We need our own running block for the 15 mm profile rail we sell to builders of small machine tools and handling axes. They put a table on two rails, usually two blocks per rail, and drive it separately. Plan on 300,000 a year, as a mid-priced product. We have steel cutting, machining, hardening, grinding, press and moulding shops, plus suppliers for castings, forgings, sintered and turned parts, profiles and standard hardware.

The rail's outline is fixed: 15 mm wide and high, an upright land 1.8 mm high centred 12.2 mm above the foot, 45 degree flanks above and below it, a 10.4 mm waist, and full width again below 5 mm. We grind the running tracks into it to suit whatever you choose. The table face sits 28 mm above the rail's foot, the underside 4.3 mm above it. The block is 34 mm wide, with a reference side (its upper 6 mm) 9.5 mm from the rail's side. The table needs four M4 threads, 5 mm deep, on 26 x 26 mm. Keep it under 75 mm long with a grease fitting on, and under 220 g.

It should take 15 kN static and 10 kN dynamic (50 km life) down, up or sideways, and static moments of 120 N m in roll and 90 N m in pitch and yaw. It runs at up to 2 m/s, from -10 to +70 C, among dust and fine chips, and should push along with less than 8 N. Our M4 grease fittings must fit at either end, and one filling has to reach everything that rolls. It ships without a rail and the fitter slides it on, so nothing may fall out when it's off the rail or get knocked about in the box.

---

**What the rail allows**

The rail's outline decides more than it first seems. Its 45 degree flanks are the natural place for running tracks: two on each side, one above the land and one below. The upper pair then carries downward load, the lower pair lift, and one side's pair a side force. Each of these cases loads two rows, so one rating serves all three directions.

I consider rollers first. The upper flank is only about 2.7 mm long, so they would be short and would load their edges whenever a table is screwed down slightly out of true. Balls forgive that and cost less. One row a side is simpler still, but its groove would have to straddle a 1.8 mm land, and a preloaded ball touching at four points slips as it rolls. I choose four rows of balls.

With 2.381 mm balls, about 16 fit along a 39.4 mm body. With 3.175 mm balls, 12 do. Static load per ball goes with the diameter squared, so the small balls carry 16 x 0.56 = 9 against 12, or 12.7 kN where the larger ones give 17. That misses 15 kN. Balls of 3.969 mm would leave only about 0.8 mm between neighbouring tracks, with the rows 5 mm apart. So it is 3.175 mm, a stock size, in grooves of 1.635 mm radius (0.515 of the ball). At 16.97 kN static each loaded ball sees 16,970 / (2 x 12 x 0.707) = 1,000 N. I estimate 4,000 MPa at the contact, of 4,200 allowed. I rate the block at 11.38 kN dynamic.

Roll is the awkward case. The contact lines stand square to the flanks and pass only (7.4 - 2.5) x 0.707 = 3.46 mm from the centre. Two rows at 12 kN give 2 x 12,000 x 3.46 mm = 83 N m, short of 120. Two more balls a row would lengthen the body by 6.5 mm. That reaches only 97 N m, and some 28 g of extra steel breaks the mass limit. I keep 12 and report the shortfall.

**Bringing the balls back**

The balls return through 3.4 mm bores in the legs, which keeps solid steel around them where lift tries to spread the legs. The bores lie 13.2 mm from the centre, nearly under the table's threads. Drilling those 8 mm deep leaves 2 mm of steel above the upper bores, or 1 mm under a drill's point.

At each end a plastic cap holds the U-turns, with a mean radius of 3 mm. The M2 end screws pass between the two turns of a side. If the turns lay level, only 0.8 mm would remain above and below the screw's axis, and its 2.2 mm hole would break into both. Tilting each turn away from the screw by 15 degrees leaves about 0.65 mm of wall. A closed turn can't be drawn from a mould, so the cap forms the outer wall and a separate turn guide, one for each pair, the inner wall. Beside each mouth the turn's wall and the cap's rib lift the balls, and scoops reaching into the rail's grooves lead them on. The raceways ease off by 0.1 mm over their last 1.2 mm, so that balls unload gradually.

A circuit is 2 x 39.4 + 2 x 3.14 x 3 = 97.6 mm long. Thirty balls fill 95.3 mm, so the gap stays under one ball.

**Nothing falls out**

Off the rail, each row is open toward the channel. A rib in the steel covers one side of the opening and a retainer edge the other, leaving about 2.9 mm for a 3.175 mm ball. One frame under the roof serves both upper rows. Each lower row has its own retainer, with a flange in an open rebate under the leg. In service the balls clear the retainers by 0.15 mm.

For shipping, a polypropylene insert sits in the channel, held by the end seals' lips. The fitter butts it against the rail, and the rail pushes it out.

**Keeping grease in and chips out**

An end seal wipes the rail's top, flanks and grooves with 0.2 mm of squeeze. End seals alone would leave two long gaps beside the rail's foot, so a rubber lip runs along each lower retainer and on under both caps, where it presses 0.15 mm into the end seals. The line is then closed all round. The light squeeze serves the drag limit.

Both caps have an M4 port, threaded in a steel nut inside the plastic; one takes a nipple, the other a plug. A groove on the cap's inner face leads grease left and right behind the turn guides, to the middle between the rows, where it parts equally into the upper and lower turn. The nipple is a bought angled one, which takes a gun from the side.

**Making 300,000 a year**

The body is case-hardening steel 20MnCr5. A through-hardening bearing steel would leave hard, brittle threads. Here only the channel is carburised, to 58 to 62 HRC, and the threads stay tough. Milling the section from bar would waste a channel's worth of steel each time, so I use a cold-drawn profile, sawn and milled at the ends. That asks for one section along the whole length, which also lets the raceways be ground straight through. Two shallow recesses leave three lands on top, so less is ground.

Caps, turn guides and the upper retainer are moulded in acetal, which slides well. The turns open toward the body so that they draw. The port nuts are 2.5 mm slices of 8 x 5 mm drawn steel bar, drilled and tapped. The two cores that form a port hold its nut in the mould, and the acetal closes round it. The lower retainers are glass-filled polyamide, because rubber is vulcanised onto them and acetal would soften in that mould. The end seals are nitrile rubber on stamped 0.8 mm steel carriers, which also spread the screws' clamping over the plastic. The plug is cold-headed. Balls, M2 x 12 screws with locking patch and the nipple are bought. Balls sorted a few microns oversize set the preload, so no part needs adjusting.

**Putting it together**

1. Press the lower retainers, with their seals, up into the legs.
2. Lay greased balls into the far cap, press in its turn guides, slide it along the retainers' tails until its pins enter the body, add the seal and screw down.
3. Slide in the upper retainer from the open end and feed 96 balls into raceways and bores.
4. Close with the near cap, filled the same way, and its seal.
5. Fit the plug and the nipple, then slide in the transport insert.

**Check against the brief**

- Table face, underside, width, reference side and threads: met by the drawn sizes (23.7 + 4.3 = 28 mm; 17 - 7.5 = 9.5 mm).
- Length under 75 mm: met, 66.7 mm over plug and nipple, 67.8 mm with the insert in.
- Mass under 220 g: met. Body and balls come to about 177 g and the rest adds some 22 g, 199 g in all.
- Static 15 kN: met at the balls, at 16.97 kN with twelve loaded a row; half a ball pitch further on only eleven carry, which still gives 15.6 kN. Lift also depends on the legs, below.
- Dynamic 10 kN: not shown. My 11.38 kN has no sum behind it yet; the rating for 50 km must be worked out before release. Life is to be tested.
- Roll 120 N m: missed, 83 N m at the static rating's ball load and 76 N m with eleven carrying. The contact angle climbs under load, so perhaps 100 N m at the pressure limit. Reaching 120 takes 18 carrying, so 19 balls a row, which adds 7 x 3.23 = 22.6 mm and breaks both length and mass. So before release I need the buyer's answer: must one block hold this alone, when a table's two rails share it?
- Pitch and yaw 90 N m: marginal, to be tested. With twelve balls a row fully on the raceway, the six on one side of the middle act like one fully loaded ball at 37.5 mm, so 4 x 0.707 x 1,000 N x 37.5 mm = 106 N m. Half a ball pitch further on, the end balls have unloaded; the other five act at about 32 mm, which gives only about 90 N m. If that falls short, each row needs a thirteenth ball, for 3.2 mm and some 14 g more.
- Speed and drag: to be tested. I expect 1 to 5 N. The scoop tips are blunt, so ball entry at 2 m/s needs watching.
- Temperature: to be tested. The retainers have 0.25 mm at each end to grow.
- Sealing and even greasing: closed and symmetrical as drawn, to be tested.
- Balls held off the rail: met as drawn, at 2.9 mm, but not shown at the worst. With all play taken up an upper mouth may open to about 3.08 mm, a thin margin that moulding tolerances and the frame's bending must share. If they don't fit in it, the frame's tabs need a closer seat. The insert's grip in the box is to be tested.
- Grease fittings at either end: met. A 400 bar gun pushes on the M4 thread with 500 N. A thread in the plastic would strip at an estimated 800 N and shoot the nipple at whoever holds the gun, hence the steel nuts. Each presses on 26 mm2 of acetal, so with 500 / 26 = 19 MPa, where acetal yields at about 65, or roughly half that at +70 C. In front of it lies the seal's steel carrier, whose 4.2 mm hole it can't pass. The closed spare inlets in the caps' sides have no nut. A nipple screwed in there would hang on plastic alone, so the fitter's instructions must forbid it.
- Cost: not costed; a mid-priced product needs that sum before tools are ordered.

Lift also strains the legs, most of all in the corners under the roof. With corners of 0.5 mm radius I estimate 430 MPa there at the static rating, where the core yields at about 550. A leg that gives way drops a hanging table, and 550 / 430 leaves only 1.3. The stress must stay below 550 / 1.5 = 367 MPa, 1.5 being the usual margin against yield. So these corners have a radius of 1.2 mm, and the upper retainer is rounded to clear them. On a leg 10 mm thick, a fillet in bending raises the stress about 2.14 times at 0.5 mm and 1.67 times at 1.2 mm. That gives 430 x 1.67 / 2.14 = 336 MPa, a margin of 1.6. Still to be worked out is the stress at the upper raceways, where grooves and return bores thin the leg to 8 mm and less; above 367 MPa the body needs a steel with a stronger core, such as 18CrNiMo7-6, as the bores already lie near the middle of the leg, where bending strains it least. The legs still need a load test, which must also cover these raceways.

design.py (build123d, millimetres) builds the pieces and their assembly, and ends with product, the parts list, where each made piece names the folder of its shop programs. Its other words: bodies: what moves as one, the first standing still; joins: how the copies of a body hold; joints: a tree, each at 0 in the pose drawn; holds_by: the pair that keeps a setting, or hand, or load; order: each copy with the way it comes from, and how far; show: about six seconds of the product at work; comes_out: pulls right out; part_of: the larger machine; carries: the load of its use; yearly: how many are made in a year; spec: the ratings, loads, sizes and flows of such a product.

FILE: design.py
"""Square carriage for a size 15 profile rail: four ball circuits, on its transport insert.

Each piece is drawn with x across the rail, y upward and z along the rail.
"""
from math import cos, radians, sin, tan

from build123d import *


# Mate: rail 15, whose foot lies 4.3 under the carriage
RAIL_W, RAIL_H, BED_GAP = 15, 15, 4.3
RAIL_TOP = RAIL_H - BED_GAP
RAIL_LAND, RAIL_SHOULDER, WAIST_R = 1.8, 0.7, 2  # 45 degree flanks run from land and shoulder into a waist of 10.4
RAIL_GAP = 0.2  # rib, caps and retainers clear the rail by this

# Ball circuits
BALL_D, GROOVE_R, CONTACT_ANGLE = 3.175, 1.635, 45  # balls a few microns oversize give the preload; they are drawn nominal
ROW_X, ROW_Y, ROW_MID = 7.4, 2.5, 7.9  # the loaded rows lie ROW_Y above and below ROW_MID
TRACK_D, TURN_R, TURN_TILT = 3.4, 3, 15  # return bores and U-turns
ROW_BALLS, BALL_PITCH, TURN_STEP = 12, 3.23, 65  # three more balls lie in each turn
BALL_GAP = 0.15  # the retainers clear the balls by this
DYNAMIC_RATING, STATIC_RATING = 11380, 16970  # newtons

# Body; mate: square block 15 top, with the reference face on the left
WIDTH, HEIGHT, BODY_L = 34, 23.7, 39.4
MOUNT_PITCH, MOUNT_D, MOUNT_DEPTH, MOUNT_SINK = 26, 4, 5, 4.7
MOUNT_DRILL, MOUNT_DRILL_DEPTH, TAP_LEAD = 3.3, 8, 2.5  # TAP_LEAD: pitches of run-out beyond the full thread
MID_LAND, OUTER_LAND_X, RECESS_DEPTH, RECESS_SLOPE = 5.8, 9.2, 0.5, 0.7
TOP_CHAMFER, FOOT_CHAMFER, END_CHAMFER = 0.8, 1.7, 0.6
DATUM_H, SIDE_RELIEF = 6, 0.4
ROOF, ROOF_R, ROOT_R = 12.9, 1.2, 0.5  # ROOF_R: wide corners under the roof, where lift strains the legs most
RACE_X = 6.9  # the raceways reach this far in, past the contact of a ball at the static rating
REBATE_X, REBATE_H, REBATE_CHAMFER = 11.4, 1.9, 1.1  # an open rebate under each leg seats a lower retainer
ENTRY_L, ENTRY_DROP, BORE_SINK = 1.2, 0.1, 3.8  # eased ends of raceways and return bores

# End screws and locating pins
SCREW_X, SCREW_HEAD_D, SCREW_HEAD_H, SCREW_RIM_H, CROSS_D, CROSS_ARM = 11.5, 4, 1.6, 0.7, 2.3, 0.55
SCREW_D, SCREW_L, SCREW_CLEAR = 2, 12, 2.2  # ISO 7045 M2
SCREW_DEPTH, SCREW_DRILL, SCREW_DRILL_DEPTH, SCREW_SINK = 4, 1.6, 6, 2.3
PIN_X, PIN_Y, PIN_D, PIN_L, PIN_HOLE, PIN_HOLE_DEPTH = 14, 16, 1.9, 1.8, 2, 2.3
PEG_D, PEG_HOLE, LEAD_IN = 1.55, 1.5, 0.2  # pressed pegs of turn guides and lower retainers; chamfer of pins and pegs

# End cap; mate: M4 grease port
CAP_W, CAP_BOTTOM, CAP_TOP, CAP_L, CAP_CHAMFER, CAP_FOOT_CHAMFER = 33, 0.7, 19.4, 8, 1, 0.8
DRAFT, FIT = 0.6, 0.1  # FIT: play a side of mouldings in their seats
PORT_Y, PORT_D, PORT_PITCH = 15.7, 4, 0.7
PORT_NUT_W, PORT_NUT_H, PORT_NUT_T, PORT_NUT_Z = 8, 5, 2.5, 4.7  # a steel nut moulded into the cap carries the port's thread
SIDE_PORT_Y, SIDE_PORT_Z, SIDE_PORT_D, SIDE_PORT_DEPTH = 16, 4.8, 3, 3
TOP_PORT_Z, TOP_PORT_D, TOP_PORT_DEPTH, DIMPLE_D, DIMPLE_DEPTH = 3.7, 5.4, 0.6, 1, 0.3
PANEL_Y, PANEL_Z, PANEL_H, PANEL_W, PANEL_DEPTH = 7.5, 4, 9, 2.6, 0.25
DUCT_W, DUCT_DEPTH, WELL_X, WELL_D, WELL_DEPTH = 1.2, 0.8, 11.9, 1.6, 5.5  # grease ducts
SCOOP_Y, SCOOP_Z0, SCOOP_Z1 = 3, 2.4, 3.2  # mouths of the turns: half height, and the slanted tips of the scoops
RIB_X, SEAT_LAP = 8.6, 0.3  # a guide's seat begins behind the cap's own rib, and reaches SEAT_LAP into its turns
CORINGS = [(7.6, 16.1, 5.2, 4.2, 6), (6.5, 13.6, 2.4, 3.2, 3.6), (12.2, 12, 6, 2.4, 2.2), (12.2, 4.1, 6, 2.4, 2.2),
           (14.4, ROW_MID, 1.6, 3.6, 2.8)]  # x, y, width, height, depth
CORING_R, CORING_FLOOR_R = 0.7, 0.5

# Turn guide
GUIDE_R, GUIDE_PLAY, WEB_T, WEB_X0, WEB_X1 = 2, 0.03, 2.2, 9.4, 13.4
EAR_X, EAR_W, EAR_PEG_L, EAR_HOLE_DEPTH = 14.2, 2, 1.6, 1.9
FEED_W, FEED_DEPTH = 1, 0.6

# Retainers and bottom seals
TAB_L, TAB_W, TAB_T, TAB_CHAMFER = 2, 8, 1, 0.4
UPPER_W, UPPER_TOP, WINDOW_W, WINDOW_L, WINDOW_PITCH, WINDOW_R = 13.2, 12.8, 7, 15.5, 18, 1
FLANGE_Y, MID_PEG_X, MID_PEG_L, MID_HOLE_DEPTH = 1, 9.8, 1, 1.1
TAIL_X, TAIL_W, TAIL_ANGLE = 9.4, 1.8, 30  # a lower retainer's dovetails; TAIL_W at their underside
END_PLAY = 0.25  # room at each end for the retainers to grow when warm
STRIP_X0, STRIP_X1, STRIP_Y, STRIP_TIP, STRIP_NECK, STRIP_NOTCH = 8, 10.1, 0.1, 0.25, 0.45, 0.2
STRIP_SQUEEZE, STRIP_BEND = 0.15, 0.2  # against each end seal; against the rail
RETAINER_L, STRIP_L = BODY_L - 2 * END_PLAY, BODY_L + 2 * (CAP_L + STRIP_SQUEEZE)

# End seal
SEAL_T, SEAL_INSET, LIP_H, LIP_ROOT, LIP_TIP = 1.6, 0.1, 1.2, 1.7, 0.5
SCREW_SEAT_D, PLUG_SEAT_D, SEAL_CORNER_R, SEAL_EDGE_R = 5, 6.2, 0.8, 0.3
LIP_SQUEEZE, LIP_RELIEF, LIP_LAND = 0.2, 0.7, 0.6
HEEL_T, HEEL_TOP = 0.8, 1.3  # a heel behind each end of the lip meets the bottom seal and shuts the lip's relief
CARRIER_T, CARRIER_INSET, CARRIER_GAP, CARRIER_R, PORT_CLEAR = 0.8, 0.5, 1.2, 0.5, 4.2
KEY_PLACES, MARK_D, MARK_DEPTH = ((13, 3.5), (11.5, 13.5)), 1.2, 0.15  # shallow marks in the face
KEY_D = 2  # under each mark the rubber keys through a hole

# Port plug and grease nipple
PLUG_HEAD_D, PLUG_HEAD_H, PLUG_RIM_H, PLUG_TOP_D, PLUG_DOME_R, PLUG_KEY, PLUG_KEY_DEPTH = 5.6, 2.2, 0.6, 3.4, 2.4, 2.5, 1.6
SHANK_L, TIP_CHAMFER = 4.5, 0.4  # the shanks end short of the top inlet; the side inlets are bare plastic and must not take a nipple
NIPPLE_COLLAR_D, NIPPLE_COLLAR_H, NIPPLE_AF, NIPPLE_ELBOW_Z, NIPPLE_ELBOW_D = 5.5, 1.2, 5, 3.4, 4.8
NIPPLE_ANGLE, NIPPLE_REACH, NIPPLE_NECK_D, NIPPLE_HEAD_D, NIPPLE_BORE = 67.5, 5.5, 2.8, 4, 1.4

# Transport insert
INSERT_L, INSERT_WEB, NOSE_L, NOSE_W, NOSE_H = 63.5, 1.4, 3, 9.2, 4.2
INSERT_PLAY = 0.05  # its grooves clear the balls by this; the end seals' lips hold it
TROUGH_FLOOR, TROUGH_MOUTH, TROUGH_R = 5.8, 8.2, 1

RAIL_SIDE, WAIST_Y = RAIL_W / 2, (RAIL_SHOULDER + ROW_MID - RAIL_LAND / 2) / 2
GROOVE_SHIFT = GROOVE_R - BALL_D / 2  # a groove's centre lies this far from the ball's, along the contact line
SIDES = [Pos(0, ROW_MID) * Rot(0, 0, angle) for angle in (0, 180)]
SIDE_TURNS = [Pos(ROW_X, s * ROW_Y) * Rot(0, 0, s * TURN_TILT) * Pos(TURN_R, 0) for s in (1, -1)]
TURNS = [side * turn for side in SIDES for turn in SIDE_TURNS]
BORES = [(turn * Pos(TURN_R, 0)).position for turn in TURNS]
SCREWS = [(s * SCREW_X, ROW_MID) for s in (1, -1)]
PINS = [(s * PIN_X, PIN_Y) for s in (1, -1)]
KEYS = [(s * x, y) for s in (1, -1) for x, y in KEY_PLACES]
MOUNT_TAPPED, SCREW_TAPPED = MOUNT_DEPTH + TAP_LEAD * (MOUNT_D - MOUNT_DRILL), SCREW_DEPTH + TAP_LEAD * (SCREW_D - SCREW_DRILL)
LEAN = CAP_L * tan(radians(DRAFT))
NIPPLE_ARM = Pos(0, 0, NIPPLE_ELBOW_Z) * Rot(0, NIPPLE_ANGLE, 0)
ON_FLOOR, STANDING = (Align.CENTER, Align.MIN), (Align.CENTER, Align.CENTER, Align.MIN)


def rows(shift=0):
    """Centres of the four loaded rows, moved outward along their contact lines."""
    x, y = ROW_X + shift * cos(radians(CONTACT_ANGLE)), ROW_Y + shift * sin(radians(CONTACT_ANGLE))
    return [(sx * x, ROW_MID + sy * y) for sx in (1, -1) for sy in (1, -1)]


def symmetric(half):
    """A closed outline from the corners of its right half, which run upward."""
    return [*half, *[(-x, y) for x, y in reversed(half)]]


def rail_corners(gap):
    """Corners of the rail's section without its grooves, grown by gap."""
    side, top, mitre = RAIL_SIDE + gap, RAIL_TOP + gap, gap * tan(radians(22.5))
    shoulder, under, over = RAIL_SHOULDER + mitre, ROW_MID - RAIL_LAND / 2 - mitre, ROW_MID + RAIL_LAND / 2 + mitre
    return symmetric([(side, -BED_GAP), (side, shoulder), (side - (under - shoulder) / 2, WAIST_Y),
                      (side, under), (side, over), (side - top + over, top)])


def rail_hull(gap):
    with BuildSketch(mode=Mode.PRIVATE) as hull:
        Polygon(*rail_corners(gap), align=None)
        fillet(hull.vertices().filter_by_position(Axis.Y, WAIST_Y - FIT, WAIST_Y + FIT), WAIST_R - gap)
    return hull.sketch


def cap_outline(inset):
    """Corners of the cap's outline, shrunk by inset."""
    x, y0, y1 = CAP_W / 2 - inset, CAP_BOTTOM + inset, CAP_TOP - inset
    return symmetric([(x - CAP_FOOT_CHAMFER, y0), (x, y0 + CAP_FOOT_CHAMFER), (x, y1 - CAP_CHAMFER), (x - CAP_CHAMFER, y1)])


def peg(diameter, length):
    with BuildPart(mode=Mode.PRIVATE) as pin:
        Cylinder(diameter / 2, length, align=STANDING)
        chamfer(pin.edges().sort_by(Axis.Z)[-1], LEAD_IN)
    return pin.part


def body_section(stock=0):
    """The drawn profile, with grinding stock on the lands and the reference face."""
    x, top, floor, rib = WIDTH / 2, HEIGHT + stock, HEIGHT - RECESS_DEPTH, RAIL_SIDE + RAIL_GAP
    spread = stock * RECESS_SLOPE / RECESS_DEPTH
    lands = [(x - TOP_CHAMFER - stock, top), (OUTER_LAND_X + spread, top), (OUTER_LAND_X - RECESS_SLOPE, floor),
             (MID_LAND / 2 + RECESS_SLOPE, floor), (MID_LAND / 2 - spread, top)]
    right = [(x - FOOT_CHAMFER, 0), (x, FOOT_CHAMFER), (x, HEIGHT - TOP_CHAMFER)]
    left = [(-x - stock, HEIGHT - TOP_CHAMFER - stock), (-x - stock, HEIGHT - DATUM_H + stock),
            (SIDE_RELIEF - x, HEIGHT - DATUM_H - SIDE_RELIEF), (SIDE_RELIEF - x, FOOT_CHAMFER - SIDE_RELIEF), (FOOT_CHAMFER - x, 0)]
    with BuildSketch() as section:
        Polygon(*right, *symmetric(lands), *left, align=None)
        RectangleRounded(2 * RACE_X, 2 * ROOF, ROOF_R, mode=Mode.SUBTRACT)
        RectangleRounded(2 * REBATE_X, 2 * REBATE_H, ROOT_R, mode=Mode.SUBTRACT)
        Polygon(*symmetric([(RACE_X + REBATE_CHAMFER, REBATE_H), (RACE_X, REBATE_H + REBATE_CHAMFER)]), align=None, mode=Mode.SUBTRACT)
        with Locations((0, ROW_MID)):
            Rectangle(2 * rib, 2 * ROW_Y, mode=Mode.SUBTRACT)
        with Locations(*rows(-GROOVE_SHIFT)):
            Circle(GROOVE_R - stock, mode=Mode.SUBTRACT)
    return section.sketch


def make_body():
    end = BODY_L / 2
    with BuildPart() as body:
        extrude(body_section(), amount=end)
        with BuildSketch(Plane.ZY):
            Polygon((end, HEIGHT - END_CHAMFER), (end, HEIGHT), (end - END_CHAMFER, HEIGHT), align=None)
        extrude(amount=WIDTH, both=True, mode=Mode.SUBTRACT)
        with Locations(*[(x, y, end - ENTRY_L / 2) for x, y in rows(-GROOVE_SHIFT)]):
            Cone(GROOVE_R, GROOVE_R + ENTRY_DROP, ENTRY_L, mode=Mode.SUBTRACT)
        with Locations((0, 0, end)):
            with Locations(*BORES):
                CounterSinkHole(TRACK_D / 2, BORE_SINK / 2, counter_sink_angle=90)
            with Locations(*SCREWS):
                CounterSinkHole(SCREW_D / 2, SCREW_SINK / 2, SCREW_TAPPED, 90)
                Hole(SCREW_DRILL / 2, SCREW_DRILL_DEPTH)
            with Locations(*PINS):
                Hole(PIN_HOLE / 2, PIN_HOLE_DEPTH)
        mirror(about=Plane.XY)
        with Locations(Pos(0, HEIGHT) * Rot(-90, 0, 0)):
            with GridLocations(MOUNT_PITCH, MOUNT_PITCH, 2, 2):
                CounterSinkHole(MOUNT_D / 2, MOUNT_SINK / 2, MOUNT_TAPPED, 90)
                Hole(MOUNT_DRILL / 2, MOUNT_DRILL_DEPTH)
        with Locations(*[Pos(s * MID_PEG_X, REBATE_H) * Rot(90, 0, 0) for s in (1, -1)]):
            Hole(PEG_HOLE / 2, MID_HOLE_DEPTH)
    return body.part


def cap_blank():
    with BuildPart() as blank:
        with BuildSketch():
            Polygon(*cap_outline(0), align=None)
        extrude(amount=CAP_L, taper=DRAFT)
    return blank.part


def cap_channel():
    """The rail's room in the cap; the ridges left in its grooves become the scoops."""
    wide, narrow = RAIL_GAP + LEAN / 2, RAIL_GAP - LEAN / 2
    with BuildPart() as channel:
        for z, gap in ((0, wide), (CAP_L, narrow)):
            with BuildSketch(Plane.XY.offset(z)):
                add(rail_hull(gap))
        loft(ruled=True)
        with Locations(*rows(GROOVE_SHIFT)):
            Cone(GROOVE_R - wide, GROOVE_R - narrow, CAP_L, align=STANDING, mode=Mode.SUBTRACT)
        # Only the scoops' thin ends are cut back. Beside each mouth the turn's wall and the rib stay whole:
        # they keep the balls in, and lift each one on two points into the curve before it reaches the scoop
        with BuildSketch(Plane.YZ):
            with Locations((ROW_MID, 0)):
                Polygon(*symmetric([(SCOOP_Y, 0), (SCOOP_Y, SCOOP_Z0), (RAIL_LAND / 2, SCOOP_Z1)]), align=None)
        extrude(amount=RAIL_SIDE + wide, both=True)
    return channel.part


def tail_seat():
    """A tapered dovetail under the cap, which takes a lower retainer's tail without play"""
    half = [(TAIL_W / 2 + (y - FLANGE_Y) * tan(radians(TAIL_ANGLE)), y) for y in (0, REBATE_H + LEAN)]
    with BuildPart() as seat:
        with BuildSketch(Plane((TAIL_X, 0, -END_PLAY))):
            Polygon(*symmetric(half), align=None)
        extrude(amount=END_PLAY + CAP_L, taper=DRAFT)
    return seat.part


def cap_coring():
    """Pockets under the end seal that keep the cap's walls even"""
    with BuildPart() as pockets:
        for x, y, width, height, depth in CORINGS:
            with BuildPart():
                with BuildSketch(Plane.XY.offset(CAP_L)):
                    with Locations((x, y)):
                        RectangleRounded(width, height, CORING_R)
                extrude(amount=-depth, taper=DRAFT)
                fillet(edges().group_by(Axis.Z)[0], CORING_FLOOR_R)
        mirror(about=Plane.YZ)
    return pockets.part


def spare_inlets(reach=CAP_L):
    """Right, left and top inlet, closed until they are pierced; under each side inlet lies a sunk panel."""
    with BuildPart() as side:
        with BuildSketch(Plane.YZ.offset(CAP_W / 2 - SIDE_PORT_DEPTH)):
            with Locations((SIDE_PORT_Y, SIDE_PORT_Z)):
                Circle(SIDE_PORT_D / 2)
        extrude(amount=SIDE_PORT_DEPTH + reach)
        with BuildSketch(Plane.YZ.offset(CAP_W / 2 - PANEL_DEPTH)):
            with Locations((PANEL_Y, PANEL_Z)):
                Rectangle(PANEL_H, PANEL_W)
        extrude(amount=PANEL_DEPTH + reach)
    with BuildPart() as top:
        for diameter, depth in ((TOP_PORT_D, TOP_PORT_DEPTH), (DIMPLE_D, TOP_PORT_DEPTH + DIMPLE_DEPTH)):
            with BuildSketch(Plane.ZX.offset(CAP_TOP - depth)):
                with Locations((TOP_PORT_Z, 0)):
                    Circle(diameter / 2)
            extrude(amount=depth + reach)
    return [side.part, side.part.mirror(Plane.YZ), top.part]


def turn_pocket():
    """Outer wall of one U-turn; its inner half is left open for the turn guide"""
    with BuildPart() as pocket:
        with BuildSketch():
            Rectangle(TURN_R, TRACK_D, align=(Align.MIN, Align.CENTER))
            with Locations((TURN_R, 0)):
                Circle(TRACK_D / 2)
        revolve(axis=Axis((0, 0, 0), (0, -1, 0)), revolution_arc=180)
    return pocket.part


def web_outline(x0, x1, beside):
    """Corners of the wedge between the two turns of one side, beside away from their middle planes."""
    y0, y1 = (ROW_Y + (x - ROW_X) * tan(radians(TURN_TILT)) - beside / cos(radians(TURN_TILT)) for x in (x0, x1))
    return [(x0, -y0), (x1, -y1), (x1, y1), (x0, y0)]


def guide_web(x0, play, beside):
    """The web of a turn guide with the ear for its peg, or, with play, its seat."""
    with BuildSketch(mode=Mode.PRIVATE) as web:
        Polygon(*web_outline(x0, WEB_X1 + play, beside), align=None)
        with Locations((EAR_X, 0)):
            Rectangle(EAR_W + 2 * play, EAR_W + 2 * play)
    return web.sketch


def make_end_cap(port=PORT_CLEAR):
    feed_x = (SIDE_TURNS[0] * Pos(0, TRACK_D / 2)).position.X
    with BuildPart() as cap:
        add(cap_blank())
        add(cap_channel(), mode=Mode.SUBTRACT)
        add(cap_coring(), mode=Mode.SUBTRACT)
        # U-turns and seats of the turn guides
        with Locations(*TURNS):
            add(turn_pocket(), mode=Mode.SUBTRACT)
        with BuildSketch():
            with Locations(*SIDES):
                add(guide_web(RIB_X, FIT, TRACK_D / 2 - SEAT_LAP))
        extrude(amount=WEB_T, mode=Mode.SUBTRACT)
        with Locations(*[side * Pos(EAR_X, 0) for side in SIDES]):
            Hole(PEG_HOLE / 2, WEB_T + EAR_HOLE_DEPTH)
        # Seats of the retainers
        with BuildSketch():
            with Locations((0, UPPER_TOP - TAB_T / 2)):
                Rectangle(TAB_W + 2 * FIT, TAB_T + 2 * FIT)
        extrude(amount=TAB_L + END_PLAY + FIT, mode=Mode.SUBTRACT)
        with Locations((0, 0), (-2 * TAIL_X, 0)):
            add(tail_seat(), mode=Mode.SUBTRACT)
        # Room for the bottom seals
        with BuildSketch():
            Rectangle(2 * (STRIP_X1 + 2 * RAIL_GAP), FLANGE_Y + LEAN, align=ON_FLOOR)
        extrude(amount=CAP_L, taper=DRAFT, mode=Mode.SUBTRACT)
        # Grease ducts from the port to both turn guides, and wells behind the side ports
        with BuildSketch():
            with Locations((0, PORT_Y)):
                SlotCenterToCenter(2 * WELL_X, DUCT_W)
            with Locations((feed_x, PORT_Y), (-feed_x, PORT_Y)):
                Rectangle(DUCT_W, PORT_Y - ROW_MID - ROW_Y - TRACK_D / 2, align=(Align.CENTER, Align.MAX))
        extrude(amount=DUCT_DEPTH, mode=Mode.SUBTRACT)
        with Locations((WELL_X, PORT_Y), (-WELL_X, PORT_Y)):
            Hole(WELL_D / 2, WELL_DEPTH)
        with Locations(*PINS):
            add(peg(PIN_D, PIN_L), rotation=(180, 0, 0))
        with Locations(*SCREWS):
            Hole(SCREW_CLEAR / 2)
        with Locations((0, PORT_Y)):
            Hole(port / 2)
        with Locations((0, PORT_Y, PORT_NUT_Z)):
            Box(PORT_NUT_W, PORT_NUT_H, PORT_NUT_T, align=STANDING, mode=Mode.SUBTRACT)
        add(spare_inlets(), mode=Mode.SUBTRACT)
    return cap.part


def guide_duct():
    """Grease passes behind a turn to the middle of the web's end, and parts there evenly into both turns"""
    upper = SIDE_TURNS[0]
    with BuildPart() as duct:
        with BuildSketch():
            with Locations(upper * Rot(0, 0, 90) * Pos(TRACK_D / 4, 0)):
                SlotCenterToCenter(TRACK_D / 2, FEED_W)
            SlotCenterPoint((upper.position + (WEB_X0, 0)) / 2, upper.position, FEED_W)
            mirror(about=Plane.XZ)
        extrude(amount=FEED_DEPTH)
    return duct.part


def make_turn_guide():
    """Inner walls of the two turns of one side, on a web that the end screw passes and a peg holds in the cap"""
    upper = SIDE_TURNS[0]
    with BuildPart() as guide:
        with BuildSketch(upper):
            with Locations((0, TRACK_D / 2 - GUIDE_PLAY)):
                Rectangle(GUIDE_R, TRACK_D + FIT, align=(Align.MIN, Align.MAX))
            with Locations((TURN_R, 0)):
                Circle(TRACK_D / 2, mode=Mode.SUBTRACT)
        revolve(axis=Axis((0, 0, 0), (0, -1, 0)).located(upper), revolution_arc=180)
        mirror(about=Plane.XZ)
        extrude(guide_web(WEB_X0, 0, TRACK_D / 2 + GUIDE_PLAY), amount=WEB_T)
        with Locations((EAR_X, 0, WEB_T)):
            add(peg(PEG_D, EAR_PEG_L))
        add(guide_duct(), mode=Mode.SUBTRACT)
        with Locations((SCREW_X, 0)):
            Hole(SCREW_CLEAR / 2)
    return guide.part


def make_upper_retainer():
    """A frame under the roof whose edges keep both upper rows in"""
    with BuildPart() as retainer:
        with BuildSketch() as frame:
            with Locations((0, RAIL_TOP + RAIL_GAP)):
                Rectangle(UPPER_W, UPPER_TOP - RAIL_TOP - RAIL_GAP, align=ON_FLOOR)
            fillet(frame.vertices().sort_by(Axis.Y)[-2:], ROOF_R - FIT)
            with Locations(*rows()):
                Circle(BALL_D / 2 + BALL_GAP, mode=Mode.SUBTRACT)
        extrude(amount=RETAINER_L / 2, both=True)
        with Locations((0, UPPER_TOP - TAB_T / 2)):
            Box(TAB_W, TAB_T, BODY_L + 2 * TAB_L)
        ends = retainer.faces().sort_by(Axis.Z)
        chamfer([edge for end in (ends[0], ends[-1]) for edge in end.edges().sort_by(Axis.Y)[:3]], TAB_CHAMFER)
        with BuildSketch(Plane.XZ):
            with GridLocations(0, WINDOW_PITCH, 1, 2):
                RectangleRounded(WINDOW_W, WINDOW_L, WINDOW_R)
        extrude(amount=-ROOF, mode=Mode.SUBTRACT)
    return retainer.part


def make_lower_retainer():
    """Keeps a lower row in: its flange lies in the leg's rebate on a middle peg, and its tails carry the bottom seal on under both caps"""
    back, edge = RACE_X - FIT, REBATE_X - ROOT_R
    with BuildPart() as retainer:
        with Locations((0, 0, BODY_L / 2)):
            add(tail_seat())
        with Locations((0, FLANGE_Y)):
            Box(edge, REBATE_H - FLANGE_Y, BODY_L / 2 + CAP_L - END_PLAY, align=Align.MIN, mode=Mode.INTERSECT)
        with BuildSketch():
            Polygon((0, FLANGE_Y), (edge, FLANGE_Y), (edge, REBATE_H), (back + REBATE_CHAMFER, REBATE_H),
                    (back, REBATE_H + REBATE_CHAMFER), (back, ROW_MID - ROW_Y), (0, ROW_MID - ROW_Y), align=None)
            add(rail_hull(RAIL_GAP), mode=Mode.SUBTRACT)
            with Locations(*rows()):
                Circle(BALL_D / 2 + BALL_GAP, mode=Mode.SUBTRACT)
        extrude(amount=RETAINER_L / 2)
        mirror(about=Plane.XY)
        with Locations((MID_PEG_X, REBATE_H)):
            add(peg(PEG_D, MID_PEG_L), rotation=(-90, 0, 0))
    return retainer.part


def make_bottom_seal():
    """A lip on the lower retainer that presses on the rail's foot, from end seal to end seal"""
    tip = RAIL_SIDE - STRIP_BEND
    with BuildPart() as seal:
        with BuildSketch():
            Polygon((tip, STRIP_Y), (STRIP_X0, FLANGE_Y - STRIP_NECK), (STRIP_X0 + STRIP_NOTCH, STRIP_Y), (STRIP_X1, STRIP_Y),
                    (STRIP_X1, FLANGE_Y), (STRIP_X0, FLANGE_Y), (tip, STRIP_Y + STRIP_TIP), align=None)
        extrude(amount=STRIP_L / 2, both=True)
    return seal.part


def make_seal_carrier():
    """The steel plate inside the end seal, bare under the screw heads."""
    with BuildPart() as carrier:
        with BuildSketch() as plate:
            Polygon(*cap_outline(CARRIER_INSET), align=None)
            Polygon(*rail_corners(CARRIER_GAP), align=None, mode=Mode.SUBTRACT)
            fillet(plate.vertices(), CARRIER_R)
        extrude(amount=CARRIER_T)
        with Locations(*SCREWS):
            Hole(SCREW_CLEAR / 2)
        with Locations((0, PORT_Y)):
            Hole(PORT_CLEAR / 2)
        with Locations(*KEYS):
            Hole(KEY_D / 2)
    return carrier.part


def seal_opening():
    """The rail's section less the lip's squeeze, relieved behind the lip down to the heels."""
    with BuildPart() as opening:
        for z, gap in ((0, LIP_RELIEF), (SEAL_T + LIP_H - LIP_LAND, 0)):
            with BuildSketch(Plane.XY.offset(z)):
                add(rail_hull(gap))
        loft(ruled=True)
        split(bisect_by=Plane.ZX.offset(HEEL_TOP))
        with BuildSketch():
            add(rail_hull(-LIP_SQUEEZE))
            with Locations(*rows(GROOVE_SHIFT)):
                Circle(GROOVE_R + LIP_SQUEEZE, mode=Mode.SUBTRACT)
        extrude(amount=SEAL_T + LIP_H)
    return opening.part


def make_end_seal():
    with BuildPart() as seal:
        with BuildSketch() as plate:
            Polygon(*cap_outline(SEAL_INSET), align=None)
            fillet(plate.vertices(), SEAL_CORNER_R)
        extrude(amount=SEAL_T)
        fillet(seal.edges().group_by(Axis.Z)[-1], SEAL_EDGE_R)
        # The lip leans outward from the face, all round the rail
        for z, gap in ((0, LIP_ROOT), (SEAL_T, LIP_ROOT), (SEAL_T + LIP_H, LIP_TIP)):
            with BuildSketch(Plane.XY.offset(z)):
                add(rail_hull(gap))
        loft(ruled=True)
        split(bisect_by=Plane.ZX.offset(CAP_BOTTOM + SEAL_INSET))
        with BuildSketch():
            with Locations((0, STRIP_Y)):
                Rectangle(RAIL_W + 2 * LIP_ROOT, HEEL_TOP, align=ON_FLOOR)
        extrude(amount=HEEL_T)
        add(seal_opening(), mode=Mode.SUBTRACT)
        add(make_seal_carrier(), mode=Mode.SUBTRACT)
        # Screws, plug and nipple seat on the bare carrier
        with Locations(*SCREWS):
            Hole(SCREW_SEAT_D / 2, CARRIER_T + SEAL_T + LIP_H)
        with Locations((0, PORT_Y)):
            Hole(PLUG_SEAT_D / 2, CARRIER_T + SEAL_T + LIP_H)
        with Locations(*[(x, y, SEAL_T) for x, y in KEYS]):
            Hole(MARK_D / 2, MARK_DEPTH)
    return seal.part


def make_transport_insert():
    end = INSERT_L / 2
    with BuildPart() as insert:
        with BuildSketch() as section:
            with Locations((0, ROW_MID)):
                Rectangle(2 * ROW_X, 2 * ROW_Y)
            with Locations(*rows(GROOVE_SHIFT - INSERT_PLAY)):
                Circle(GROOVE_R, mode=Mode.SUBTRACT)
            with Locations(*SIDES):
                Polygon(*symmetric([(TROUGH_FLOOR / 2, INSERT_WEB / 2), (TROUGH_MOUTH / 2, ROW_Y)]), align=None, mode=Mode.SUBTRACT)
            fillet(section.vertices().sort_by_distance((0, ROW_MID))[:4], TROUGH_R)
        extrude(amount=end, both=True)
        # Both noses taper, to find their way between the balls
        nose, full = (NOSE_W, NOSE_H), (RAIL_W, 2 * ROW_Y)
        for z, size in ((-end, nose), (NOSE_L - end, full), (end - NOSE_L, full), (end, nose)):
            with BuildSketch(Plane((0, ROW_MID, z))):
                Rectangle(*size)
        loft(ruled=True, mode=Mode.INTERSECT)
    return insert.part


def make_port_nut():
    """A flat steel nut that the cap's plastic closes in, so that no grease gun can push it out"""
    with BuildPart() as nut:
        Box(PORT_NUT_W, PORT_NUT_H, PORT_NUT_T, align=STANDING)
        Hole(PORT_D / 2)
    return nut.part


def make_port_plug():
    head, shank = PLUG_HEAD_D / 2, PORT_D / 2
    with BuildPart() as plug:
        with BuildSketch(Plane.XZ):
            with BuildLine():
                Polyline((PLUG_TOP_D / 2, PLUG_HEAD_H), (0, PLUG_HEAD_H), (0, -SHANK_L), (shank - TIP_CHAMFER, -SHANK_L),
                         (shank, TIP_CHAMFER - SHANK_L), (shank, 0), (head, 0), (head, PLUG_RIM_H))
                RadiusArc((PLUG_TOP_D / 2, PLUG_HEAD_H), (head, PLUG_RIM_H), PLUG_DOME_R)
            make_face()
        revolve(axis=Axis.Z)
        with BuildSketch(Plane.XY.offset(PLUG_HEAD_H)):
            RegularPolygon(PLUG_KEY / 2, 6, major_radius=False)
        extrude(amount=-PLUG_KEY_DEPTH, mode=Mode.SUBTRACT)
    return plug.part


def make_grease_nipple():
    """An angled ball-head nipple that takes a gun's coupler from the side; its check ball and spring stay undrawn"""
    with BuildPart() as nipple:
        with Locations((0, 0, -SHANK_L)):
            Cylinder(PORT_D / 2, SHANK_L, align=STANDING)
        Cylinder(NIPPLE_COLLAR_D / 2, NIPPLE_COLLAR_H, align=STANDING)
        with BuildSketch(Plane.XY.offset(NIPPLE_COLLAR_H)):
            RegularPolygon(NIPPLE_AF / 2, 6, major_radius=False)
        extrude(amount=NIPPLE_ELBOW_Z - NIPPLE_COLLAR_H)
        with Locations(NIPPLE_ARM):
            Sphere(NIPPLE_ELBOW_D / 2)
            Cylinder(NIPPLE_NECK_D / 2, NIPPLE_REACH, align=STANDING)
            with Locations((0, 0, NIPPLE_REACH)):
                Sphere(NIPPLE_HEAD_D / 2)
            Cylinder(NIPPLE_BORE / 2, NIPPLE_REACH + NIPPLE_HEAD_D, align=STANDING, mode=Mode.SUBTRACT)
        with Locations((0, 0, -SHANK_L)):
            Cylinder(NIPPLE_BORE / 2, SHANK_L + NIPPLE_ELBOW_Z + NIPPLE_BORE, align=STANDING, mode=Mode.SUBTRACT)
    return nipple.part


def make_end_screw():
    with BuildPart() as screw:
        Cylinder(SCREW_HEAD_D / 2, SCREW_HEAD_H, align=STANDING)
        fillet(screw.edges().sort_by(Axis.Z)[-1], SCREW_HEAD_H - SCREW_RIM_H)
        with BuildSketch(Plane.XZ):
            Polygon(*symmetric([(CROSS_ARM / 2, SCREW_RIM_H / 2), (CROSS_D / 2, SCREW_HEAD_H)]), align=None)
        slot = extrude(amount=CROSS_ARM / 2, both=True, mode=Mode.PRIVATE)
        with PolarLocations(0, 2, angular_range=180):
            add(slot, mode=Mode.SUBTRACT)
        Cylinder(SCREW_D / 2, SCREW_L, align=(Align.CENTER, Align.CENTER, Align.MAX))
    return screw.part


def make_ball():
    with BuildPart() as ball:
        Sphere(BALL_D / 2)
    return ball.part


UPRIGHT = Rot(90, 0, 0)
HALF_TURNS = [Rot(0, 0, angle) * UPRIGHT for angle in (0, 180)]
NEAR, FAR = ENDS = [half * Pos(0, 0, BODY_L / 2) for half in HALF_TURNS]
SEAT = CAP_L + CARRIER_T
TURN_BALLS = [end * turn * Rot(0, k * TURN_STEP, 0) * Pos(0, 0, TURN_R) for end in ENDS for turn in TURNS for k in (-1, 0, 1)]
STRAIGHT_BALLS = [UPRIGHT * turn * Pos(s * TURN_R, 0, (k - (ROW_BALLS - 1) / 2) * BALL_PITCH)
                  for k in range(ROW_BALLS) for turn in TURNS for s in (-1, 1)]

if __name__ == "__main__":
    cap, guide, carrier, seal, screw = make_end_cap(), make_turn_guide(), make_seal_carrier(), make_end_seal(), make_end_screw()
    retainer, strip, ball, nut = make_lower_retainer(), make_bottom_seal(), make_ball(), make_port_nut()
    assembly = Compound(children=[
        UPRIGHT * make_body(),  # Body-1
        *[end * cap for end in ENDS],  # End cap
        *[end * Pos(0, PORT_Y, PORT_NUT_Z) * nut for end in ENDS],  # Port nut
        *[end * side * guide for end in ENDS for side in SIDES],  # Turn guide
        UPRIGHT * make_upper_retainer(),  # Upper retainer-1
        *[half * retainer for half in HALF_TURNS],  # Lower retainer
        *[half * strip for half in HALF_TURNS],  # Bottom seal
        *[place * ball for place in TURN_BALLS + STRAIGHT_BALLS],  # Ball
        *[end * Pos(0, 0, CAP_L) * carrier for end in ENDS],  # Seal carrier
        *[end * Pos(0, 0, CAP_L) * seal for end in ENDS],  # End seal
        *[end * Pos(x, y, SEAT) * screw for end in ENDS for x, y in SCREWS],  # End screw
        NEAR * Pos(0, PORT_Y, SEAT) * make_port_plug(),  # Port plug-1
        FAR * Pos(0, PORT_Y, SEAT) * make_grease_nipple(),  # Grease nipple-1
        UPRIGHT * make_transport_insert(),  # Transport insert-1
    ])


def copies(name, first, count):
    return [f"{name}-{first + k}" for k in range(count)]


def put(names, way, travel=15):
    return {"put": names, "from": [0, way, 0], "travel": travel}


def end_steps(n, way):
    """Cap n is filled aside with greased balls under its pegged turn guides, slides on from way along the retainers' tails, and is screwed down."""
    count = len(TURN_BALLS) // 2
    balls = copies("Ball", (n - 1) * count + 1, count)
    # Each cap is moulded round its port nut, not put on
    return [{"group": f"cap {n}", "steps": [{"put": [f"Port nut-{n}"]}, put([f"End cap-{n}"], -way), *[put(balls[k::3], -way) for k in (1, 0, 2)],
                                            put(copies("Turn guide", 2 * n - 1, 2), -way)]},
            put([f"@cap {n}"], way),
            # The rubber is vulcanised onto its carrier in the mould, not put on
            {"group": f"seal {n}", "steps": [{"put": [f"Seal carrier-{n}"]}, put([f"End seal-{n}"], way)]},
            put([f"@seal {n}"], way),
            put(copies("End screw", 2 * n - 1, 2), way)]


def port_thread(male, y, z0, z1):
    return {"male": male, "d": PORT_D, "pitch": PORT_PITCH, "from": [0, y, z0], "to": [0, y, z1]}


FROM_BELOW = {"from": [0, 0, -1], "travel": 10}
NIPPLE_HEAD = (FAR * Pos(0, PORT_Y, SEAT) * NIPPLE_ARM * Pos(0, 0, NIPPLE_REACH)).position
GUIDED = (INSERT_L + (ROW_BALLS - 1) * BALL_PITCH) / 2 - NOSE_L  # travel at which the insert leaves the last loaded balls
product = {
    "name": "Linear guide carriage, square block 15",
    "yearly": 300000,
    "part_of": "linear axis on a size 15 profile rail",
    "pieces": {
        # The body is black all over, with only lands, reference face and raceways ground bright
        "Body": {"folder": "body", "material": "case-hardening steel 20MnCr5", "finish": "ground steel", "inside": "blackened steel"},
        "End cap": {"folder": "end_cap", "material": "acetal (POM)", "finish": "#08a860 plastic"},
        "Port nut": {"folder": "port_nut", "material": "free-cutting steel 11SMn30", "finish": "blackened steel",
                     "threads": [port_thread(False, 0, PORT_NUT_T, 0)]},
        "Turn guide": {"folder": "turn_guide", "material": "acetal (POM)", "finish": "#08a860 plastic"},
        "Upper retainer": {"folder": "upper_retainer", "material": "acetal (POM)", "finish": "black plastic"},
        "Lower retainer": {"folder": "lower_retainer", "material": "PA6-GF30", "finish": "black plastic"},
        "Bottom seal": {"folder": "bottom_seal", "material": "rubber NBR", "finish": "black rubber"},
        "Seal carrier": {"folder": "seal_carrier", "material": "steel DC01", "finish": "phosphated steel"},
        "End seal": {"folder": "end_seal", "material": "rubber NBR", "finish": "#f5524a rubber"},
        "Port plug": {"folder": "port_plug", "material": "cold-heading steel C10C", "finish": "blackened steel",
                      "threads": [port_thread(True, 0, -PORT_PITCH, -SHANK_L)]},
        "Transport insert": {"folder": "transport_insert", "material": "PP", "finish": "black plastic"},
        "Ball": {"bought": f"BALL {BALL_D}", "material": "bearing steel 100Cr6"},
        "End screw": {"bought": f"ISO7045 M{SCREW_D}x{SCREW_L} with locking patch", "finish": "blackened steel"},
        "Grease nipple": {"bought": f"grease nipple M4 x 0.7, ball head, {NIPPLE_ANGLE} degrees", "material": "brass", "finish": "nickel", "grams": 1.4,
                          "threads": [port_thread(True, 0, 0, -SHANK_L)]},
    },
    "bodies": {"carriage": ["Body-1"], "insert": ["Transport insert-1"]},
    "joins": [join for n in (1, 2) for join in (
        [f"End seal-{n}", f"Seal carrier-{n}", "overmould"], [f"Bottom seal-{n}", f"Lower retainer-{n}", "overmould"],
        [f"End cap-{n}", f"Port nut-{n}", "overmould"],
        [f"Lower retainer-{n}", "Body-1", "press"], *[[name, f"End cap-{n}", "press"] for name in copies("Turn guide", 2 * n - 1, 2)])],
    "joints": [{"name": "travel", "type": "slide", "on": "carriage", "moves": "insert", "at": [0, 0, ROW_MID], "axis": [0, -1, 0],
                "range": [-GUIDED, INSERT_L], "comes_out": True, "holds_by": ["End seal-1", "Transport insert-1"]}],
    "order": [
        {"put": ["Body-1"]},
        # Each bottom seal is vulcanised onto its retainer in the mould, not put on
        *[step for n in (1, 2) for step in (
            {"group": f"strip {n}", "steps": [{"put": [f"Lower retainer-{n}"]}, {"put": [f"Bottom seal-{n}"], **FROM_BELOW}]},
            {"put": [f"@strip {n}"], **FROM_BELOW})],
        *end_steps(2, 1),
        put(["Upper retainer-1"], -1, 50),
        *[put(copies("Ball", len(TURN_BALLS) + 8 * k + 1, 8), -1, 50) for k in range(ROW_BALLS)],
        *end_steps(1, -1),
        put(["Port plug-1"], -1),
        put(["Grease nipple-1"], 1),
        put(["Transport insert-1"], -1, 70),
    ],
    "show": [{"move": {"travel": 35}, "seconds": 1.5}, {"move": {"travel": -35}, "seconds": 3}, {"move": {"travel": 0}, "seconds": 1.5}],
    "carries": [{"on": ["Body-1"], "newtons": DYNAMIC_RATING}],
    "spec": {"size": [round(INSERT_L / 2 + NIPPLE_HEAD.Y + NIPPLE_HEAD_D / 2, 1), WIDTH, HEIGHT], "grams": 199,
             "mates": [["Body-1", "square block 15"], ["Body-1", "square block 15 top"], ["Port nut-1", "M4"], ["Port nut-2", "M4"]],
             "loads": [{"on": "Body-1", "newtons": STATIC_RATING, "way": [0, 0, -1]}],
             "flows": [{"of": "grease", "bar": 2, "bore": FEED_DEPTH, "in": list(NIPPLE_HEAD),
                        "out": list((FAR * turn * Pos(RIB_X - ROW_X - TURN_R, 0, WEB_T)).position)} for turn in TURNS]},
}
